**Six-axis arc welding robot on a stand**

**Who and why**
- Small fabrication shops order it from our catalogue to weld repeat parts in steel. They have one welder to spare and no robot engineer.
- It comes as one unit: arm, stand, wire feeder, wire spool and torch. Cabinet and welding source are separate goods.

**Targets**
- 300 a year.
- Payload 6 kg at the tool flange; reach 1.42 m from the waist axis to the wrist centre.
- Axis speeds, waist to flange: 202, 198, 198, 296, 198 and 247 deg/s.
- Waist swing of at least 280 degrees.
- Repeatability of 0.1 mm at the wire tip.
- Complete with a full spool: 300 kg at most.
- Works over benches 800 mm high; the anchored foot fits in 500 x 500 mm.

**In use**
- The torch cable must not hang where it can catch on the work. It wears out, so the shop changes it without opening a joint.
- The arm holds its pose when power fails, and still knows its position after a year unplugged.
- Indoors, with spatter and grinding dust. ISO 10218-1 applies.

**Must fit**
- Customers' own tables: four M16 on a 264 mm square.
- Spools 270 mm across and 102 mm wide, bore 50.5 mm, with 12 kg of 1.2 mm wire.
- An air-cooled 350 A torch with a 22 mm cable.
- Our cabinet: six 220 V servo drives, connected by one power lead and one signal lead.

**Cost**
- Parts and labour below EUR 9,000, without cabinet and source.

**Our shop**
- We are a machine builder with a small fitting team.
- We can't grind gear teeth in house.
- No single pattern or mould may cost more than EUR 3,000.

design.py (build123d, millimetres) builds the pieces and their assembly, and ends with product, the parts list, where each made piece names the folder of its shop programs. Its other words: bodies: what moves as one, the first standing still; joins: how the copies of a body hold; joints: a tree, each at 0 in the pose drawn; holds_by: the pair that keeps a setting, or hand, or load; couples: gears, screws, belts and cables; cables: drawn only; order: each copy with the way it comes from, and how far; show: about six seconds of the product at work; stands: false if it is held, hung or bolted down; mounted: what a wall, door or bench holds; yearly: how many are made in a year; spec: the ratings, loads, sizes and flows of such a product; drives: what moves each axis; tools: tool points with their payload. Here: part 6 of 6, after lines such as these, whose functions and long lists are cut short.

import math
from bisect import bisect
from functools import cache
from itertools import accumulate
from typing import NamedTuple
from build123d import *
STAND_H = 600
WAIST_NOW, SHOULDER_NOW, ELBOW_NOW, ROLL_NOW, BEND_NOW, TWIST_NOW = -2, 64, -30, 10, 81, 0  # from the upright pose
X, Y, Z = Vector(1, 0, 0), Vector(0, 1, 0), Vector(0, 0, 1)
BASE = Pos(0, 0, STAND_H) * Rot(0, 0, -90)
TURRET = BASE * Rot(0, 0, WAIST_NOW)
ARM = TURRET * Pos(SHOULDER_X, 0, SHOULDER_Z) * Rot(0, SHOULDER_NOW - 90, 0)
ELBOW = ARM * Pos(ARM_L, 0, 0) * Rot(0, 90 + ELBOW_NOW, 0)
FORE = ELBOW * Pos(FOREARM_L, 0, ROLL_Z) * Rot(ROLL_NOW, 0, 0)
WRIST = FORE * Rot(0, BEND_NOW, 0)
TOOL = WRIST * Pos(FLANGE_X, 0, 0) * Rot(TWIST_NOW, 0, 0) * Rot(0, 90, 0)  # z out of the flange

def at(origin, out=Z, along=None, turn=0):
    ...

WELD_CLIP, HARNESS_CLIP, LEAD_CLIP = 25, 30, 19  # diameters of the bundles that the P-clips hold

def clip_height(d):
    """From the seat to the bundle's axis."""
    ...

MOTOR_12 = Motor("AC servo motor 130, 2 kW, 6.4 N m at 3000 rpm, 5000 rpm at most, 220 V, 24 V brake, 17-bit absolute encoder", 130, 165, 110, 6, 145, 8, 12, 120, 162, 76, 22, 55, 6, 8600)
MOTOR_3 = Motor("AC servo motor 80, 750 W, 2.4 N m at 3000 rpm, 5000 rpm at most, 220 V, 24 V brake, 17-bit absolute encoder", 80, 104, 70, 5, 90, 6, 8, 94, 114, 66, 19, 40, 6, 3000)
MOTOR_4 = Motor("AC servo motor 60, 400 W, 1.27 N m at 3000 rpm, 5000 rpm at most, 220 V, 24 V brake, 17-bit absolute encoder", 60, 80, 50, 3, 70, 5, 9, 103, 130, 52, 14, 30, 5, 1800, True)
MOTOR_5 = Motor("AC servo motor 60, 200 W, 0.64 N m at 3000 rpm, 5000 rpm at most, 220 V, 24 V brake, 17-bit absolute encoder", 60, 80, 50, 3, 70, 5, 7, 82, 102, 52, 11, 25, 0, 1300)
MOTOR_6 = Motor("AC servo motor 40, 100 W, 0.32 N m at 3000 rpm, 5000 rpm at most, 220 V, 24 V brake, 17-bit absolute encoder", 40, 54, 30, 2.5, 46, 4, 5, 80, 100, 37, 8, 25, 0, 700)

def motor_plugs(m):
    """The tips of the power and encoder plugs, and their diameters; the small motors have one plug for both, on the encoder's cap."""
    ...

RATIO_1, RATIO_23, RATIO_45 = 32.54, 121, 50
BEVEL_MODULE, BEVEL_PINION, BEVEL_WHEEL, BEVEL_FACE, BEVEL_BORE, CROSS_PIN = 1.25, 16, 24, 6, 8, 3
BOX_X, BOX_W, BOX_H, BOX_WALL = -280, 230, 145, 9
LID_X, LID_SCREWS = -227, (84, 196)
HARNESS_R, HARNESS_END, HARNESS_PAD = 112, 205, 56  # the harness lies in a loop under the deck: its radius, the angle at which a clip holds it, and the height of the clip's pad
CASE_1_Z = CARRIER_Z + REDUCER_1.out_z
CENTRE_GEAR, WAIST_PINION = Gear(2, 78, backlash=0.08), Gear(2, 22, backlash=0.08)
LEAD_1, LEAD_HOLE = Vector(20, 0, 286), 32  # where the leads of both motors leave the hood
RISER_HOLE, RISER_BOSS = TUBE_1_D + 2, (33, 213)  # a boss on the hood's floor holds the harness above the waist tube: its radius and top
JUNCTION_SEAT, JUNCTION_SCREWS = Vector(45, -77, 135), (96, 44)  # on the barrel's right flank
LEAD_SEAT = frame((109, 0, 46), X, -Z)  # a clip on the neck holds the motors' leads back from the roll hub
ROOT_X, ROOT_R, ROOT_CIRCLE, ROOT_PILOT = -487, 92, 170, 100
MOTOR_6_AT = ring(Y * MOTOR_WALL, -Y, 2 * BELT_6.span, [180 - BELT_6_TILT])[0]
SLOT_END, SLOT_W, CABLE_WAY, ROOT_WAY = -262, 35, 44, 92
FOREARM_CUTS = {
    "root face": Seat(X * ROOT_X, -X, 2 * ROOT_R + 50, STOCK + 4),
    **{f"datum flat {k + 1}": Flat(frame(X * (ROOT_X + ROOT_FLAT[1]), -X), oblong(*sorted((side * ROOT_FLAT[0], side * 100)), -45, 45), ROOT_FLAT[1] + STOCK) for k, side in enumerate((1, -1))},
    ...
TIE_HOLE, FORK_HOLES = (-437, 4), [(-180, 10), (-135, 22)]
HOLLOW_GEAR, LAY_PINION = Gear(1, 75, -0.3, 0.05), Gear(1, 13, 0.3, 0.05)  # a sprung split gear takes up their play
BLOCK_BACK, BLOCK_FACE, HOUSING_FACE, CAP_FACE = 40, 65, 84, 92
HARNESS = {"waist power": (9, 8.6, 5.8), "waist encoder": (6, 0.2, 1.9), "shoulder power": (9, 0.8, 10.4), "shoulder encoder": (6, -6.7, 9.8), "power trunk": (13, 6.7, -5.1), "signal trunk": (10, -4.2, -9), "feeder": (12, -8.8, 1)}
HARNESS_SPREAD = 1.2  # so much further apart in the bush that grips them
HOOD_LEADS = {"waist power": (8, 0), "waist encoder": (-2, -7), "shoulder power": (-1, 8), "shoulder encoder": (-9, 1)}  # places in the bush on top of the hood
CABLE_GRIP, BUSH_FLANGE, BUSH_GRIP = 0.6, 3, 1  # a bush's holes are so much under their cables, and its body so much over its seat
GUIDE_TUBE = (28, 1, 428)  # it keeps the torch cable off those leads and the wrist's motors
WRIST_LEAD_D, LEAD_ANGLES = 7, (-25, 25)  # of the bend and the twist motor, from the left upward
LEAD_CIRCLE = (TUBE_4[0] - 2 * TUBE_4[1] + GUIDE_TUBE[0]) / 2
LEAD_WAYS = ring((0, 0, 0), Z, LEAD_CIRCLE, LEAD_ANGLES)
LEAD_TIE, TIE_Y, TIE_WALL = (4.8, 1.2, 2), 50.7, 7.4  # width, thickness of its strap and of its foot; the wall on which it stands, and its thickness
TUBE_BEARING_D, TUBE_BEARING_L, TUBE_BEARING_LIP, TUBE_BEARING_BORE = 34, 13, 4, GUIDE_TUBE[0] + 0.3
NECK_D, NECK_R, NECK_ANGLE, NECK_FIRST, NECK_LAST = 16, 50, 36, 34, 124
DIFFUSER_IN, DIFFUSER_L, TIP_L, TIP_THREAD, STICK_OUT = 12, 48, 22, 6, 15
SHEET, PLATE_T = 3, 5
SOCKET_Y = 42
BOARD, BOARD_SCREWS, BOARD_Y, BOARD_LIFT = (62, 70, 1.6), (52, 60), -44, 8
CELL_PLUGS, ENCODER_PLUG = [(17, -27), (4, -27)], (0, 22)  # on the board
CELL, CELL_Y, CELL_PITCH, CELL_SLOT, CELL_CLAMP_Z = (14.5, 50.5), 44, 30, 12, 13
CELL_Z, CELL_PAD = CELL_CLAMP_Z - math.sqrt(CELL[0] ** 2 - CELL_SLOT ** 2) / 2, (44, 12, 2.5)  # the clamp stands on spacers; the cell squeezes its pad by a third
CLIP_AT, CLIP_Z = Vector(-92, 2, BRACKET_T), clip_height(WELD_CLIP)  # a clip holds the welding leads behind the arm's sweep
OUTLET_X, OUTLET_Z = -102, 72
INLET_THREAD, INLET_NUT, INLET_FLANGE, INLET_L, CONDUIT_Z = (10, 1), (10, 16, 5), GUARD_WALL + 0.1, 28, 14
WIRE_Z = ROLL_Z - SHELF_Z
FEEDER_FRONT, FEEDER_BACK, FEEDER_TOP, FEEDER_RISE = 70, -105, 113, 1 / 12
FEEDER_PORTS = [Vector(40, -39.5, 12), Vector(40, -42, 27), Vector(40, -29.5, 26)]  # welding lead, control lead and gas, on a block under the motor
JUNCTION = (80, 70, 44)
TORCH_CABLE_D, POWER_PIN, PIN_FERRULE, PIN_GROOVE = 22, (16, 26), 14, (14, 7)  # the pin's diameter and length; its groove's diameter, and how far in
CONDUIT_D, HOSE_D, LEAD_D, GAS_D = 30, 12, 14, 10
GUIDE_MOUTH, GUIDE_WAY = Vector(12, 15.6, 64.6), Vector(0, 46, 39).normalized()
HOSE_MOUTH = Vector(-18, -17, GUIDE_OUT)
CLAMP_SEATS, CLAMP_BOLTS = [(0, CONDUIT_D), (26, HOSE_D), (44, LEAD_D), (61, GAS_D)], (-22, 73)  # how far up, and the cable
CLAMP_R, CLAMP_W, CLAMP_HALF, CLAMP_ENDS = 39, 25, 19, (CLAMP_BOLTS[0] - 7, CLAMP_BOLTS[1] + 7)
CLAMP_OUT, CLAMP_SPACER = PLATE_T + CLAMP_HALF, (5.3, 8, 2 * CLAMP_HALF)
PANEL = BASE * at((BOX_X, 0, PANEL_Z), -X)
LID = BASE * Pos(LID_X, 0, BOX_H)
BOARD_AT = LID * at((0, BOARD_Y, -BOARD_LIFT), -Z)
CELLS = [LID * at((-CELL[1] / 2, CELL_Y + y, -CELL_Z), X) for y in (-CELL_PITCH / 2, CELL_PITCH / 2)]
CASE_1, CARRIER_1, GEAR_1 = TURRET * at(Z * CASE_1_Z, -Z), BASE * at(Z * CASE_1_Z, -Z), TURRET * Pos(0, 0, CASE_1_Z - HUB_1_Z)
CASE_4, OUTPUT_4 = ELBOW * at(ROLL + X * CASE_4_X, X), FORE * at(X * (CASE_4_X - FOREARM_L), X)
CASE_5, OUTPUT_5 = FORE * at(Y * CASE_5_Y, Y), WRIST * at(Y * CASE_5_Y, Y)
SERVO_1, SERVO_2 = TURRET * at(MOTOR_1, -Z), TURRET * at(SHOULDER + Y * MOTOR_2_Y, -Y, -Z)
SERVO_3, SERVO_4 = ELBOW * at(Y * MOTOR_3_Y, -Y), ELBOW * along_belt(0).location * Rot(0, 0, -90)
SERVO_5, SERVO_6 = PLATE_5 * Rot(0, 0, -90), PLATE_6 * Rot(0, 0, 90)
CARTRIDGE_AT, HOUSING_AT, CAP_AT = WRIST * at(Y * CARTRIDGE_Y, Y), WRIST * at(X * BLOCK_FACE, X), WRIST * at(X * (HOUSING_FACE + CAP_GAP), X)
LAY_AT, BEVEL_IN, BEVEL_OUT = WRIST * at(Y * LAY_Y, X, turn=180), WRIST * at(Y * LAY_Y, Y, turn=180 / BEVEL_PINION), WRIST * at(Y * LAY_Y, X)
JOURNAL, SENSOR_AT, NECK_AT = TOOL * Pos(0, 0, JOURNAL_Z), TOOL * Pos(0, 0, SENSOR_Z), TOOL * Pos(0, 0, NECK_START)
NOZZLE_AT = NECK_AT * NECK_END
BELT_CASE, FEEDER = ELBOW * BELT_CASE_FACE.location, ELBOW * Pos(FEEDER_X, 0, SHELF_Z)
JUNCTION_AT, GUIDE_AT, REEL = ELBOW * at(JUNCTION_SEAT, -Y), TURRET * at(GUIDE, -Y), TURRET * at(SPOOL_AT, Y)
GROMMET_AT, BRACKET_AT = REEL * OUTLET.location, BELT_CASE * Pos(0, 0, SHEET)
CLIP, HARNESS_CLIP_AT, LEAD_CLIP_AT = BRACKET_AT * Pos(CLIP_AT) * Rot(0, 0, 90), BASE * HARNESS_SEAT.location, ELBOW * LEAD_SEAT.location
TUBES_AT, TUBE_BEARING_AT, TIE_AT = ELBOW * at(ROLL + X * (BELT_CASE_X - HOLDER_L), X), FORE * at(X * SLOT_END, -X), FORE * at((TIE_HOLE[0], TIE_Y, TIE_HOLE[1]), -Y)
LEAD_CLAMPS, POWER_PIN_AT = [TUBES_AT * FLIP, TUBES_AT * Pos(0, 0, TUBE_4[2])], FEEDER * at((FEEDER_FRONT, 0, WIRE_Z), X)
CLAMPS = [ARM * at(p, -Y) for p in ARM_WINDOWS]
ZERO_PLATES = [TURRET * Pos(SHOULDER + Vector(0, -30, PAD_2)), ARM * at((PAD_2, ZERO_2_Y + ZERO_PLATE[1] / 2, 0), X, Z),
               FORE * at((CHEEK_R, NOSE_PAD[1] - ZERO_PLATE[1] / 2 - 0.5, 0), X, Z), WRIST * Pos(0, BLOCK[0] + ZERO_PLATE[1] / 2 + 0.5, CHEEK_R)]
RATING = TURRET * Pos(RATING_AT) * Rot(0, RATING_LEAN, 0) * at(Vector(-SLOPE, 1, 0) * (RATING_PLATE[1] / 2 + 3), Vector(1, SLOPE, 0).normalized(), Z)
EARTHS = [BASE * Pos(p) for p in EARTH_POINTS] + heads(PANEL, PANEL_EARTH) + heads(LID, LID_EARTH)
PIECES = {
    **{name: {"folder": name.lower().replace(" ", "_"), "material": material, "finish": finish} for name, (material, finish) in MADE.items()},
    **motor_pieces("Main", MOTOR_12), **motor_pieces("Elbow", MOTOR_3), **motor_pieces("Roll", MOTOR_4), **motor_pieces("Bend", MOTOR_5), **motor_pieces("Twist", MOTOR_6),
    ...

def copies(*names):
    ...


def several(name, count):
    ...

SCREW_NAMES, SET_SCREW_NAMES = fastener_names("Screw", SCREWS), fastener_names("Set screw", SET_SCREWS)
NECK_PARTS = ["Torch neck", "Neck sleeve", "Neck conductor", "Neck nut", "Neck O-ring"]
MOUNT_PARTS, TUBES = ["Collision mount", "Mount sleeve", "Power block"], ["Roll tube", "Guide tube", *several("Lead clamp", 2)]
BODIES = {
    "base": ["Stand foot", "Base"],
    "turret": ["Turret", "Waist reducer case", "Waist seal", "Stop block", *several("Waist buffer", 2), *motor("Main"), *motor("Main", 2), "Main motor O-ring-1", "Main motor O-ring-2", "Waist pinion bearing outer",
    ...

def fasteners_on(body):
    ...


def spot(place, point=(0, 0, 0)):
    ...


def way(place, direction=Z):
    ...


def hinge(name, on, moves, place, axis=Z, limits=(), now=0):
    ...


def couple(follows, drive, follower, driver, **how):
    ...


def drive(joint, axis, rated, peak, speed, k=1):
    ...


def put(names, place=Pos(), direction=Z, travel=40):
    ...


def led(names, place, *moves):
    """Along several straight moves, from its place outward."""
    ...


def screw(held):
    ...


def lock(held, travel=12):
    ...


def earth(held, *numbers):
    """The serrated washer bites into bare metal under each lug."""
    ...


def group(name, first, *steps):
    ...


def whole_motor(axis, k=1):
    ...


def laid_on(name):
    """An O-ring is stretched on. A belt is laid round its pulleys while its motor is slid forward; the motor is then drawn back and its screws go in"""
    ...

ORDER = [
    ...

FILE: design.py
    group("forearm", ["Forearm"], put("Tube bush", FORE, X, 15), put("Tube bearing", FORE, X, 20), led(["Lead tie"], FORE, Y * -25, X * -70),
          put(["Blanking plug-1", "Blanking plug-2"], FORE, Y), put(["Blanking plug-3", "Blanking plug-4"], FORE, -Y),
          put("@wrist", FORE, X, 120), put("@bend reducer", FORE, -Y), screw("bend reducer"), put(SCREW_NAMES["wrist"], FORE, Y, 130),
          put("Tail wave washer", FORE, Y, 50), put("@twist shaft", FORE, Y, 50), put("Cartridge shim", FORE, Y, 25), put("@cartridge", FORE, Y), screw("cartridge"),
          put("Bend pulley", FORE, -Y, 20), lock("bend pulley"), put("Twist pulley", FORE, Y, 20), put("End washer", FORE, Y, 10), put("Button screw", FORE, Y, 10),
          put("@bend motor", FORE, -Y, 120), laid_on("Bend belt"), put(several("Washer M4", 8)[:4], FORE, -Y, 10), screw("bend motor plate"),
          put("@twist motor", FORE, Y, 120), laid_on("Twist belt"), put(several("Washer M4", 8)[4:], FORE, Y, 10), screw("twist motor plate"), put("@tubes", FORE, -X, 240)),
    put("@forearm", FORE, X, 220), *[led([name], FORE, X * -22, (p - X * ROOT_X) * 2) for name, p in zip(SCREW_NAMES["forearm"], FOREARM_CUTS["root screws"].points)],
    group("roll belt", ["Roll motor pulley"], laid_on("Roll belt")),
    led(whole_motor("Roll"), ELBOW, X * 3.5, Y * 15, X * 28, Y * 60), put("Motor clamp", SERVO_4), put("@roll belt", SERVO_4), lock("roll motor pulley", 40), put("Blanking plug-5", ELBOW, -Z, 15),
    put("Roll pulley", SERVO_4), screw("roll pulley"), screw("roll motor"),
    group("elbow motor", whole_motor("Elbow"), laid_on("Elbow motor O-ring"), put("Elbow input gear", SERVO_3), screw("elbow input gear")),
    put("@elbow motor", SERVO_3, -Z, 120), screw("elbow motor"), put("Grease plug-2", ELBOW, -X, 15),
    put("Right cover", FORE, -Y), screw("right cover"), put("Left cover", FORE, Y), screw("left cover"), put("Hump", FORE), screw("hump"),
    put(["Grease plug-5", "Grease plug-6"], ARM, -Y), put(["Grease plug-3", "Grease plug-4"], TURRET, -Y, 30), lock("wrist grease"),
    put(["Shoulder cap", "Elbow cap"], ARM, -Y), screw("caps"), put(several("Clamp plate", 2), ARM, -Y), screw("clamps"), put(several("Harness clamp", 2), ARM, -Y), put(several("Clamp spacer", 4), ARM, -Y),
    put(several("Harness clamp", 4)[2:], ARM, -Y), put(several("Clamp cap", 2), ARM, -Y), screw("clamp caps"), put("Cable guide", GUIDE_AT), screw("guide"),
    put("Harness grommet", GUIDE_AT, GUIDE_WAY, 12), put("Hose grommet", GUIDE_AT, Z, 12),
    group("panel", ["Connector panel"], *earth("panel earth", 4)), put("@panel", PANEL), screw("panel"), put(["Socket", "Signal socket"], PANEL), screw("sockets"), *earth("earth", 1, 2, 3),
    group("lid", ["Box lid"], *earth("lid earth", 5), put(several("Spacer", 4), LID, -Z), put("Battery board", LID, -Z), screw("board"), put(several("Cell pad", 2), LID, -Z),
          put(several("Cell spacer", 3), LID, -Z), put(several("Backup cell", 2), LID, -Z), put("Cell clamp", LID, -Z), screw("cells")),
    led(["@lid"], BASE, Z * 26, X * -120), screw("lid"),
    put("Belt cover", BELT_CASE), put("Feeder bracket", BELT_CASE), screw("belt cover"), put("Tube holder", BELT_CASE, Z, 25), screw("tube holder"), lock("roll tube 1", 20), lock("roll tube 2", 20),
    put(["Clip band", "Clip liner"], BELT_CASE, Z, 10), screw("clip"), put("Wire feeder", FEEDER), screw("feeder"), put("Junction box", JUNCTION_AT), screw("junction box"),
    led(["Lead clip band", "Lead clip liner"], ELBOW, X * 3, Z * -50), screw("lead clip"), put("Power pin", FORE, X, 530), lock("power pin"),
    group("spool holder", ["Post foot"], put("Spool post"), put("Spool arm", REEL), put("Spool plate", REEL), put("Spool guard", REEL), put("Spindle", REEL, Z, 140), screw("spindle"),
          put("Wire inlet", GROMMET_AT, -Z, 35), put("Inlet washer", GROMMET_AT, Z, 30), put("Inlet nut", GROMMET_AT, Z, 30), put("Conduit grommet", GROMMET_AT, Z, 25), put("Guard plug", GROMMET_AT, Z, 15)),
    put("@spool holder", REEL, Z, 100), screw("post"), put("Friction washer", REEL, Z, 130), put(["Spool", "Wire coil"], REEL, Z, 130), put("Brake disc", REEL), put("Brake spring", REEL), put("Wide washer", REEL), screw("spool brake"),
    *[put(f"Zero plate-{k + 1}", place, Z, 5) for k, place in enumerate(ZERO_PLATES)], put("Rating plate", RATING, Z, 5), put("Wrist plate", WRIST, Y, 5),  # the zero plates are glued on when the axes are calibrated
    group("insulator", ["Insulator"], put("Torch dowel-1", TOOL, -Z, 8), put("Torch dowel-2", TOOL, Z, 8)),
    put("Dowel-3", TOOL, Z, 10), put("Torch mount", TOOL), screw("torch mount"), put("@insulator", TOOL), put([*MOUNT_PARTS, "Cable swivel"], TOOL), screw("collision mount"),
    group("neck", NECK_PARTS, put("Diffuser", NOZZLE_AT), put("Contact tip", NOZZLE_AT), put(["Nozzle", "Nozzle bush"], NOZZLE_AT, Z, 80)),
    put("@neck", TOOL),
]
JOINS = {
    "weld": [("Stand foot", "Stand column"), ("Stand column", "Stand top"), ("Post foot", "Spool post"), ("Spool post", "Spool arm"), ("Spool arm", "Spool plate")],
    "press": [("Waist seal", "Turret"), ("Rear wrist seal", "Wrist body"), ("Front wrist seal", "Wrist cap"), ("Sleeve bearing inner", "Roll sleeve"),
              ("Waist pinion bearing inner", "Waist pinion"), ("Cheek bearing inner", "Cartridge"), ("Bearing 698 inner-1", "Lay shaft"), ("Bearing 698 inner-2", "Lay shaft"), ("Bearing 685 inner", "Twist shaft"),
              ("Bearing 6802 inner", "Bevel pinion"), ("Dowel-1", "Wrist body"), ("Dowel-2", "Wrist body"), ("Dowel-3", "Tool flange"), ("Dowel-4", "Roll reducer output"), ("Dowel-5", "Bend reducer output"),
              ("Dowel-6", "Roll hub"), ("Link dowel-1", "Stand top"), ("Link dowel-2", "Stand top"), ("Link dowel-3", "Waist reducer carrier"), ("Link dowel-4", "Shoulder reducer output"),
              ("Link dowel-5", "Elbow reducer output"), ("Torch dowel-1", "Insulator"), ("Torch dowel-2", "Insulator"), ("Spring pin-1", "Lay shaft"), ("Spring pin-2", "Twist shaft"), ("Spring pin-1", "Bevel wheel"),
              ("Spring pin-2", "Bevel pinion"), ("Split gear pin", "Hollow gear"), ("Stop pin-1", "Turret"), ("Stop pin-2", "Elbow housing"), ("Buffer-1", "Stop pin-1"), ("Buffer-2", "Stop pin-2"),
              ("Lead bush", "Turret"), ("Harness bush", "Turret"), ("Waist liner", "Waist tube"), ("Tube bush", "Forearm"), ("Tube bush", "Tube bearing"), ("Conduit grommet", "Wire inlet"), ("Twist shaft seal", "Cartridge"),
              ("Guard plug", "Spool guard"), *[(clamp, tube) for clamp in TUBES[2:] for tube in TUBES[:2]], *[(name, "Base") for name in several("Deck plug", 4)],
              *zip(several("Blanking plug", 5), ["Forearm"] * 4 + ["Elbow housing"])],
    "glue": [("Cell pad-1", "Box lid"), ("Cell pad-2", "Box lid"), ("Rating plate", "Turret"), ("Wrist plate", "Bearing housing"),
             *zip(several("Zero plate", 4), ("Turret", "Upper arm", "Forearm", "Wrist body"))],
    "snap": [("Harness grommet", "Cable guide"), ("Hose grommet", "Cable guide"), ("Circlip", "Hollow gear"), ("Lead tie", "Forearm")],
}


def route(body, place, *stops):
    """Points of a cable on one link, each with its heading."""
    return [[body, spot(place, point), way(place, heading)] for point, heading in zip(stops[::2], stops[1::2])]


def dressed(body, place, d, *turns):
    """A cable runs straight from turn to turn, and rounds each at three times its diameter."""
    points, r = [Vector(p) for p in turns], 3 * d
    stops = [points[0], points[1] - points[0]]
    for before, turn, after in zip(points, points[1:], points[2:]):
        u, v = (turn - before).normalized(), (after - turn).normalized()
        half = math.radians(u.get_angle(v)) / 2
        stops += [turn - u * r * math.tan(half), u, *[turn + (v - u) * (r * math.tan(half / 2) / (2 * math.cos(half))), u + v] * (half > 0.4), turn + v * r * math.tan(half), v]
    return route(body, place, *stops, points[-1], points[-1] - points[-2])


def seen(link, place, point):
    """A point of a unit, in its link's coordinates."""
    return (link.inverse() * place * Pos(Vector(point))).position


def plug(link, place, m, k=0, straight=28):
    """The last turn before a motor's plug, and the plug."""
    return [seen(link, place, motor_plugs(m)[k][0] + X * out) for out in (straight, 0)]


SOCKET_BACK = BOX_X - PLATE_T + 18.5
# The harness is held by the bush in the turret and the clip in the base. Between them its torsion cables lie free for 0.85 to 1 m, down the waist tube and round the cable room,
# so that the waist's whole swing twists them 160 to 190 degrees a metre
HARNESS_HEADING, HARNESS_DROP, HARNESS_OUT, HARNESS_LOW = 210, 44, 50, 17  # the way that it bends under the tube, the radii of that bend and of the one into the box, and its height where it lies


def curled(place, radius, angle, toward, steps, rise=0):
    """Places along a bend that starts at place, each looking along z; toward: from x to the bend's inside; it drifts so far along x."""
    side = Rot(0, 0, toward)
    return [place * Pos(rise * k / steps, 0, 0) * side * Pos(radius, 0, 0) * Rot(0, angle * k / steps, 0) * Pos(-radius, 0, 0) * side.inverse() for k in range(1, steps + 1)]


def harness_loop():
    """The bundle's middle, from the tube's mouth outward to the loop, clockwise round it to the clip, and into the box."""
    lead_out = (HARNESS_R ** 2 - HARNESS_DROP ** 2) / (2 * HARNESS_R)
    join = math.degrees(math.atan2(lead_out, HARNESS_DROP))
    places = [at(Z * (HARNESS_LOW + HARNESS_DROP), -Z, X.rotate(Axis.Z, HARNESS_HEADING))]
    places += curled(places[-1], HARNESS_DROP, 90, 0, 2)
    places += curled(places[-1], lead_out, 90 + join, 90, 3)
    places += curled(places[-1], HARNESS_R, 360 + HARNESS_HEADING - join - HARNESS_END, 90, 7, HARNESS_PAD - clip_height(HARNESS_CLIP) - HARNESS_LOW)
    return places + curled(places[-1], HARNESS_OUT, 270 - HARNESS_END, -90, 2)


def riser(name, side, high):
    """From a socket's back, round the loop, and up the waist tube to the underside of the bush."""
    (_, x, y), places = HARNESS[name], harness_loop()
    offset = seen(places[0], Pos(), (x, y, HARNESS_LOW + HARNESS_DROP))
    return (route("base", BASE, (SOCKET_BACK, side, high), X) + [stop for place in places[::-1] for stop in route("base", BASE * place, offset, -Z)]
            + route("turret", TURRET, in_bush(name, RISER_BOSS[1] - 12), Z))


def in_bush(name, z):
    _, x, y = HARNESS[name]
    return Vector(x * HARNESS_SPREAD, y * HARNESS_SPREAD, z)


def trunk(name, side, high, *turns):
    """It turns off above the bush, and goes on round the turns in the turret."""
    d, top = HARNESS[name][0], RISER_BOSS[1] + BUSH_FLANGE
    return riser(name, side, high) + dressed("turret", TURRET, d, in_bush(name, top - 1), in_bush(name, top + 3 * d + 2), *turns)


def motor_lead(name, side, high, *turns):
    """It leaves the hood by the upper bush; its first turn above that is given by its height."""
    hole = LEAD_1 + Vector(HOOD_LEADS[name])
    return (riser(name, side, high) + route("turret", TURRET, in_bush(name, RISER_BOSS[1] + BUSH_FLANGE), Z)
            + dressed("turret", TURRET, HARNESS[name][0], hole - Z * 12, (hole.X, hole.Y, turns[0]), *turns[1:]))


def into_conduit(across):
    return [seen(TURRET, MOUTH, (across, 0, z)) for z in (-22, 0)]


def clamped(k, order=1):
    return [stop for place in CLAMPS[::order] for x in (-order, order) for stop in route("upper arm", place, (x * CLAMP_W / 2, CLAMP_SEATS[k][0], CLAMP_OUT), X * order)]


def clipped(k, d, order=1):
    """From a port of the feeder through the clip and round the elbow's back, or with order -1 the other way."""
    (across, out), ahead, far, lane = (((2.5, -5.3), 40, 114, -56), ((3, 6.6), 24, 88, -38), ((-7.6, 1.3), 40, 128, -74))[k]
    port, clip = seen(ELBOW, FEEDER, FEEDER_PORTS[k]), seen(ELBOW, CLIP, (across, 0, CLIP_Z + out))
    return dressed("elbow", ELBOW, d, *[port, port + X * ahead, clip + Y * (3 * d - 2), clip - Y * far, (lane, clip.Y - far, 60)][::order])


NECK_LEADS = {"roll": (8, 3.9, 4.3), "bend": (WRIST_LEAD_D, -6.1, -1.5), "twist": (WRIST_LEAD_D, -3.7, 5.1), "elbow power": (8, 0.2, -5.8), "elbow encoder": (6, 6.4, -2.3)}  # diameter, x and z in the clip
# The wrist's leads make two turns round the guide tube, which wind in to radius 29 and out to 45 over the roll's range, as a clock spring does, and aren't twisted
COIL_R, COIL_PITCH, COIL_TURNS, COIL_STOPS = 35, 15, 2, 9
COIL_START = [(11, 20, 23, (1, 0.36, -1)), (1, 28, 82, (0.04, 0.37, -1))]  # where a lead swings out of its clamp: how far behind the coil, radius, angle, heading
COIL_FIRST = 145  # the angle at which it lies on the coil


def crossing(name, *turns):
    """A motor's lead leaves the junction box forward, crosses the neck in the clip to the left side, and goes on round the turns; the first is given by its y."""
    d, dx, dz = NECK_LEADS[name]
    x, z = LEAD_SEAT.origin.X + clip_height(LEAD_CLIP) + dx, LEAD_SEAT.origin.Z + dz
    y, high = JUNCTION_SEAT.Y - JUNCTION[2] / 2 + 2 * dz, JUNCTION_SEAT.Z - 16 + 2 * dx
    return dressed("elbow", ELBOW, d, (JUNCTION_SEAT.X + JUNCTION[0] / 2, y, high), (x, y, high), (x, y, z), (x, turns[0], z), *turns[1:])


def wrist_lead(k, name):
    """Along the left side to the back, forward between the two tubes, and round the coil to the tie; the coil's angles run from the left side downward."""
    d, hole = WRIST_LEAD_D, seen(ELBOW, TUBES_AT, LEAD_WAYS[k])
    x, y, tie = hole.X - BUSH_FLANGE - 3 * d - 1, 66 + 9 * k, Vector(TIE_HOLE[0] + d * (k - 0.5), TIE_Y - LEAD_TIE[2] - d / 2, TIE_HOLE[1])
    start = LEAD_ANGLES[k] - ROLL_NOW
    sweep = start + 360 * COIL_TURNS - COIL_FIRST
    first, turned = tie.X - COIL_PITCH * sweep / 360, lambda angle: FORE * Rot(start - angle, 0, 0)
    stops = crossing(name, y, (x, y, 58 + 4 * k), (x, y, hole.Z), (x, hole.Y, hole.Z), hole) + route("elbow", turned(0), (first - 29, LEAD_CIRCLE / 2, 0), X)
    for back, radius, angle, heading in COIL_START:
        stops += route("elbow", turned(angle), (first - back, radius, 0), heading)
    for n in range(COIL_STOPS):
        angle, flare = sweep * n / COIL_STOPS, 4 * (n == COIL_STOPS - 1)
        stops += route("elbow" if n < COIL_STOPS // 2 else "forearm", turned(COIL_FIRST + angle), (first + COIL_PITCH * angle / 360, COIL_R + flare, 0), (COIL_PITCH / (math.tau * COIL_R), flare / 20, -1))
    return stops + route("forearm", FORE, tie, -Z)


def cable(d, *parts, finish="black rubber"):
    return {"d": d, "finish": finish, "through": [stop for part in parts for stop in part]}


def pose(seconds, *angles):
    move = dict(zip(("waist", "shoulder", "elbow", "roll", "bend", "twist", "spool"), angles))
    return {"move": move | {"swivel": -move["twist"]}, "seconds": seconds}


TIP = NOZZLE_AT * Pos(0, 0, DIFFUSER_L + TIP_L)
MOUTH, EARTH_WIRE = GUIDE_AT * at(GUIDE_MOUTH, GUIDE_WAY), "#8fae2a plastic"
CABLES = [
    cable(9, motor_lead("waist power", -49, 44, 381, plug(TURRET, SERVO_1, MOTOR_12)[1])),
    cable(6, motor_lead("waist encoder", 29, 79, 320, (24, -14, 372), *plug(TURRET, SERVO_1, MOTOR_12, 1, 50))),
    cable(9, motor_lead("shoulder power", -30, 44, 324, (50, 60, 324), (150, 57, 324), (150, 57, 266), *plug(TURRET, SERVO_2, MOTOR_12, 0, 48))),
    cable(6, motor_lead("shoulder encoder", 40, 66, 336, (24, 76, 336), (168, 76, 320), (170, 80, 276), (162, 128, 254), *plug(TURRET, SERVO_2, MOTOR_12, 1, 40))),
    cable(13, trunk("power trunk", -44, 72, (32, -80, 257), *into_conduit(7))),
    cable(10, trunk("signal trunk", 31, 95, (14, -80, 248), *into_conduit(-7))),
    cable(CONDUIT_D, route("turret", MOUTH, (0, 0, 0), Z), route("turret", TURRET, (52, -200, 365), (0.4, -0.1, 0.9)), route("upper arm", ARM, (50, -176, 30), (1, 0.14, -0.1)), clamped(0),
          dressed("elbow", ELBOW, CONDUIT_D, JUNCTION_SEAT + Vector(0, -136, -92), JUNCTION_SEAT - Y * 136, JUNCTION_SEAT - Y * JUNCTION[2])),
    cable(HOSE_D, trunk("feeder", 52, 94, (-17, -60, 254), *[seen(TURRET, GUIDE_AT, HOSE_MOUTH + Z * z) for z in (-40, 4)]),
          route("turret", TURRET, (24, -232, 290), (0.25, -0.1, 1), (70, -236, 400), (0.6, 0.05, 0.8)), clamped(1), clipped(1, HOSE_D, -1)),
    cable(8, crossing("elbow power", 60, *plug(ELBOW, SERVO_3, MOTOR_3, 0, 34))),
    cable(6, crossing("elbow encoder", 76, *plug(ELBOW, SERVO_3, MOTOR_3, 1, 44))),
    cable(8, crossing("roll", 100, plug(ELBOW, SERVO_4, MOTOR_4)[1])),
    cable(WRIST_LEAD_D, wrist_lead(0, "bend"), route("forearm", FORE, (-439, 42, -14), (0.2, -0.25, -1), (-416, 36, -33), X, (-393, 36, -10), Z), route("forearm", SERVO_5, motor_plugs(MOTOR_5)[0][0], -X)),
    cable(WRIST_LEAD_D, wrist_lead(1, "twist"), route("forearm", FORE, (-418, 29, -21), (0.8, -1, -0.15), (-385, -3, -24), (1, -0.6, 0), (MOTOR_6_AT.X - 32, -28, -16), (1, -0.3, 0.3)),
          route("forearm", SERVO_6, motor_plugs(MOTOR_6)[0][0], -X)),
    cable(TORCH_CABLE_D, route("elbow", POWER_PIN_AT, Z * PIN_FERRULE, Z), route("elbow", TUBES_AT, Z * GUIDE_TUBE[2], Z), route("forearm", TUBE_BEARING_AT, Z * -TUBE_BEARING_LIP, -Z)),
    cable(32, route("forearm", FORE, (SLOT_END + TUBE_BEARING_LIP, 0, 0), X, (-89, 0, 41), X, (-26, 0, 18), (0.76, 0, -0.65)), route("wrist", WRIST, (BLOCK_BACK, 0, 0), X), route("swivel", SENSOR_AT, (0, 0, -10), Z)),
    cable(8, route("turret", GROMMET_AT, (0, 0, CONDUIT_Z), Z, (0, 0, 85), Z),
          route("turret", TURRET, (-220, 155, 915), (-0.55, -0.65, 1), (-295, -130, 1220), (0.55, -1, 1), (45, -235, 1350), (1, 0.25, -0.2), (330, -90, 1160), (0.95, 0.6, -1)),
          route("elbow", FEEDER, (FEEDER_BACK, 0, WIRE_Z), X)),  # the wire conduit: 1.9 m hang free, and the furthest pose takes 1.78 m with bends of radius 150
    cable(1.2, route("turret", REEL, (-116, -12, OUTLET_Z), (0.1, -1, 0)), route("turret", GROMMET_AT, (0, 0, -8), Z, (0, 0, CONDUIT_Z), Z), finish="copper"),
    cable(3.8, route("flange", SENSOR_AT, (0, 0, -10), Z), route("flange", NECK_AT, (0, 0, NECK_FIRST), Z), route("flange", NOZZLE_AT, (0, 0, -NECK_LAST), Z, (0, 0, DIFFUSER_L - TIP_THREAD), Z),
          finish="steel"),  # the spiral liner that leads the wire to the tip; the gas flows round it
    cable(1.2, route("flange", TIP, (0, 0, -5), Z, (0, 0, STICK_OUT), Z), finish="copper"),
    cable(LEAD_D, clipped(0, LEAD_D), clamped(2, -1), route("turret", TURRET, (190, -255, 420), (-0.2, -0.4, -1), (180, -305, 168), (0, -0.15, -1)), route("base", BASE, (100, -380, LEAD_D / 2 - STAND_H), (-1, -0.3, 0))),
    cable(GAS_D, clipped(2, GAS_D), clamped(3, -1), route("turret", TURRET, (168, -251, 428), (-0.2, -0.4, -1), (156, -303, 168), (0, -0.15, -1)), route("base", BASE, (80, -355, GAS_D / 2 - STAND_H), (-1, -0.3, 0))),
    *[cable(2, dressed("base", LID, 2, seen(LID, cell, Z * CELL[1]), (33.5, cell_y, -CELL_Z), (33.5, cell_y, -28), *[seen(LID, BOARD_AT, (*socket, BOARD[2] + z)) for z in (19, 7)]), finish="red plastic")
      for cell, socket, cell_y in zip(CELLS, CELL_PLUGS, (CELL_Y - CELL_PITCH / 2, CELL_Y + CELL_PITCH / 2))],
    cable(4.5, route("base", BASE, (SOCKET_BACK, -SOCKET_Y, 36), X), route("base", EARTHS[0], (-3, -5, 3), (0.5, 1, -0.6)), finish=EARTH_WIRE),
    cable(4.5, route("base", EARTHS[1], (-6, 0, 3), (-1, 0, 0.5)), route("base", BASE, (LID_X - 32, 0, 29), (-0.8, 0, 1)), route("base", EARTHS[3], (0, -7, 2.5), Y), finish=EARTH_WIRE),
    cable(4.5, route("base", EARTHS[2], (0, 6, 3), (0, 1, 0.5)), route("base", BASE, (LID_X, 76, 52), Z, (LID_X + 12, 56, 102), (0.2, -1, 0.4), (LID_X + 14, -1, 122), (-0.5, -0.6, 1)),
          route("base", EARTHS[4], (7, 0, 2.5), -X), finish=EARTH_WIRE),
    cable(5, route("base", BOARD_AT, (*ENCODER_PLUG, BOARD[2] + 7), Z), route("base", BASE, (LID_X - 4, -10, 106), Y, (LID_X - 8, SOCKET_Y - 4, 109), (-1, 0.8, -0.3), (SOCKET_BACK, SOCKET_Y, 98), -X)),
]

product = {
    "name": "Six-axis arc welding robot",
    "yearly": 300,
    "pieces": PIECES,
    "bodies": {body: copies(*names) + fasteners_on(body) for body, names in BODIES.items()},
    "joins": [[*copies(*pair), kind] for kind, pairs in JOINS.items() for pair in pairs],
    "joints": [
        hinge("waist", "base", "turret", TURRET * Pos(0, 0, CASE_1_Z), Z, (-160, 160), WAIST_NOW),
        hinge("shoulder", "turret", "upper arm", ARM, Y, (-70, 110), SHOULDER_NOW),
        hinge("elbow", "upper arm", "elbow", ELBOW, Y, (-120, 65), ELBOW_NOW),
        hinge("roll", "elbow", "forearm", CASE_4, Z, (-150, 150), ROLL_NOW),
        hinge("bend", "forearm", "wrist", WRIST, Y, (-105, 110), BEND_NOW),
        hinge("twist", "wrist", "flange", TOOL, Z, (-320, 320), TWIST_NOW),
        hinge("centre gear", "turret", "centre gear", GEAR_1), hinge("waist rotor", "turret", "waist rotor", SERVO_1, -Z),
        hinge("shoulder rotor", "turret", "shoulder rotor", SERVO_2, -Z), hinge("elbow rotor", "elbow", "elbow rotor", SERVO_3, -Z),
        hinge("roll input", "elbow", "roll input", CASE_4), hinge("roll rotor", "elbow", "roll rotor", SERVO_4, -Z),
        hinge("bend input", "forearm", "bend input", CASE_5), hinge("bend rotor", "forearm", "bend rotor", SERVO_5, -Z),
        hinge("lay shaft", "wrist", "lay shaft", LAY_AT), hinge("twist shaft", "wrist", "twist shaft", CARTRIDGE_AT), hinge("twist rotor", "forearm", "twist rotor", SERVO_6),
        hinge("swivel", "flange", "swivel", SENSOR_AT), hinge("spool", "turret", "spool", REEL) | {"holds_by": ["Friction washer-1", "Spool-1"]},
    ],
    "couples": [
        couple("centre gear", "waist", "Waist reducer input", "Waist reducer carrier", ratio=-RATIO_1, unit=True),
        couple("waist rotor", "centre gear", "Waist pinion", "Centre gear", ratio=-CENTRE_GEAR.teeth / WAIST_PINION.teeth),
        couple("shoulder rotor", "shoulder", "Shoulder input gear", "Shoulder reducer output", ratio=RATIO_23, unit=True),
        couple("elbow rotor", "elbow", "Elbow input gear", "Elbow reducer output", ratio=-RATIO_23, unit=True),
        couple("roll input", "roll", "Roll wave generator", "Roll reducer output", ratio=-RATIO_45, unit=True),
        couple("roll rotor", "roll input", "Roll motor pulley", "Roll pulley", belt="Roll belt-1"),
        couple("bend input", "bend", "Bend wave generator", "Bend reducer output", ratio=-RATIO_45, unit=True),
        couple("bend rotor", "bend input", "Bend motor pulley", "Bend pulley", belt="Bend belt-1"),
        couple("lay shaft", "twist", "Lay shaft", "Hollow gear", ratio=-HOLLOW_GEAR.teeth / LAY_PINION.teeth),
        couple("twist shaft", "lay shaft", "Bevel pinion", "Bevel wheel", ratio=-BEVEL_WHEEL / BEVEL_PINION),
        couple("twist rotor", "twist shaft", "Twist motor pulley", "Twist pulley", belt="Twist belt-1"),  # the motor also turns 4.5 times as far as the bend axis, to keep the flange still
    ],
    # rated and peak: the reducers' ratings, which the motors exceed; on roll and twist, what motor and gearing give
    "drives": [drive("waist", "Main", 490, 1225, 202), drive("shoulder", "Main", 416, 1029, 198, 2), drive("elbow", "Elbow", 167, 412, 198), drive("roll", "Roll", 70, 210, 296), drive("bend", "Bend", 25, 56, 198),
               drive("twist", "Twist", 10, 25, 247) | {"with": "bend"}],
    "tools": [{"on": "Tool flange-1", "at": spot(TOOL), "payload_kg": 6}],
    # Rails, all from the cabinet through the two sockets. 220 V three-phase from its six fused drives, which limit the torque to the peaks above: motors 1 and 2, 11 A (24 A peak), on the two 9 mm cables;
    # motor 3, 4 A (12 A), motor 4, 2.6 A (8 A), motor 5, 1.5 A (4.5 A) and motor 6, 1 A (3 A), on the 13 mm trunk to the junction box, and from there on the 8 and 7 mm leads.
    # The power socket has the pins, so the half that stays live is the finger-proof one on the cabinet's lead.
    # Motors 1 and 2 have its six 40 A poles; the other phases and the brakes take 24 of its 16 A poles. Earth: a core in each motor's cable, and the 4.5 mm wires from the power socket
    # to the base and from the base to panel and lid, each on a screw of its own. 24 V, 4 A from the brake outputs: the six brakes, in the motors' cables.
    # 5 V, 1 A and data from the drives: the six encoders, on the 6 mm cables, the 10 mm trunk and the wrist leads. 3.6 V, 0.2 mA from the two cells, through the battery board's fuses and the 5 mm lead
    # to the signal socket: the encoders' turn counters. 24 V, 5 A on the 12 mm lead: feeder motor, gas valve, and the collision switch, whose pair runs in the torch cable to the stop input.
    # The cabinet's stop button takes the torque off all drives and drops the brakes. From the welding source: 350 A on the 14 mm lead, and gas in the 10 mm hose, to the feeder,
    # and on by the power pin, the torch cable, the swivel and the power block to the neck; the collision mount's housing is insulated from the block, and is screwed to the robot.
    # The two trunks run on inside the 30 mm conduit, and the torch cable inside its 32 mm hose. The swivel takes the twist axis' turn, so the torch cable is twisted by the roll alone, 170 degrees a metre at most.
    # Loops hang free, and are listed with the link that they lie nearest to
    "cables": CABLES,
    "order": ORDER,  # the harness goes in with its bush and clip before the base is set on the stand, the wrist's leads with the forearm's tubes, and the rooms are greased before their plugs go in
    "show": [
        pose(0.7, 4.4, 0, -0.1, 1.9, -0.7, 3.6, 40) | {"steady": True}, pose(0.7, 8.7, 1, -1.9, 3.6, -0.6, 7.4, 80) | {"steady": True}, pose(0.7, 12.9, 2.9, -5.6, 5.2, 0.2, 11.3, 120) | {"steady": True},
        pose(0.5, 12, -8, 0, 5, -10, 11, 120), pose(1.5, -60, -62, 20, -80, -112, 150, 120), pose(1.5, 0, -10, 2, 0, -10, 0, 120), pose(0.6, 0, 0, 0, 0, 0, 0, 120),
    ],
    "stands": False,
    "mounted": ["Stand foot-1"],
    "spec": {"grams": 262000,
             "flows": [{"of": "argon", "bar": 0.1, "in": spot(SENSOR_AT, (0, 0, -8)), "out": spot(TIP, (5.5, 0, -2)), "bore": 2}]},
}
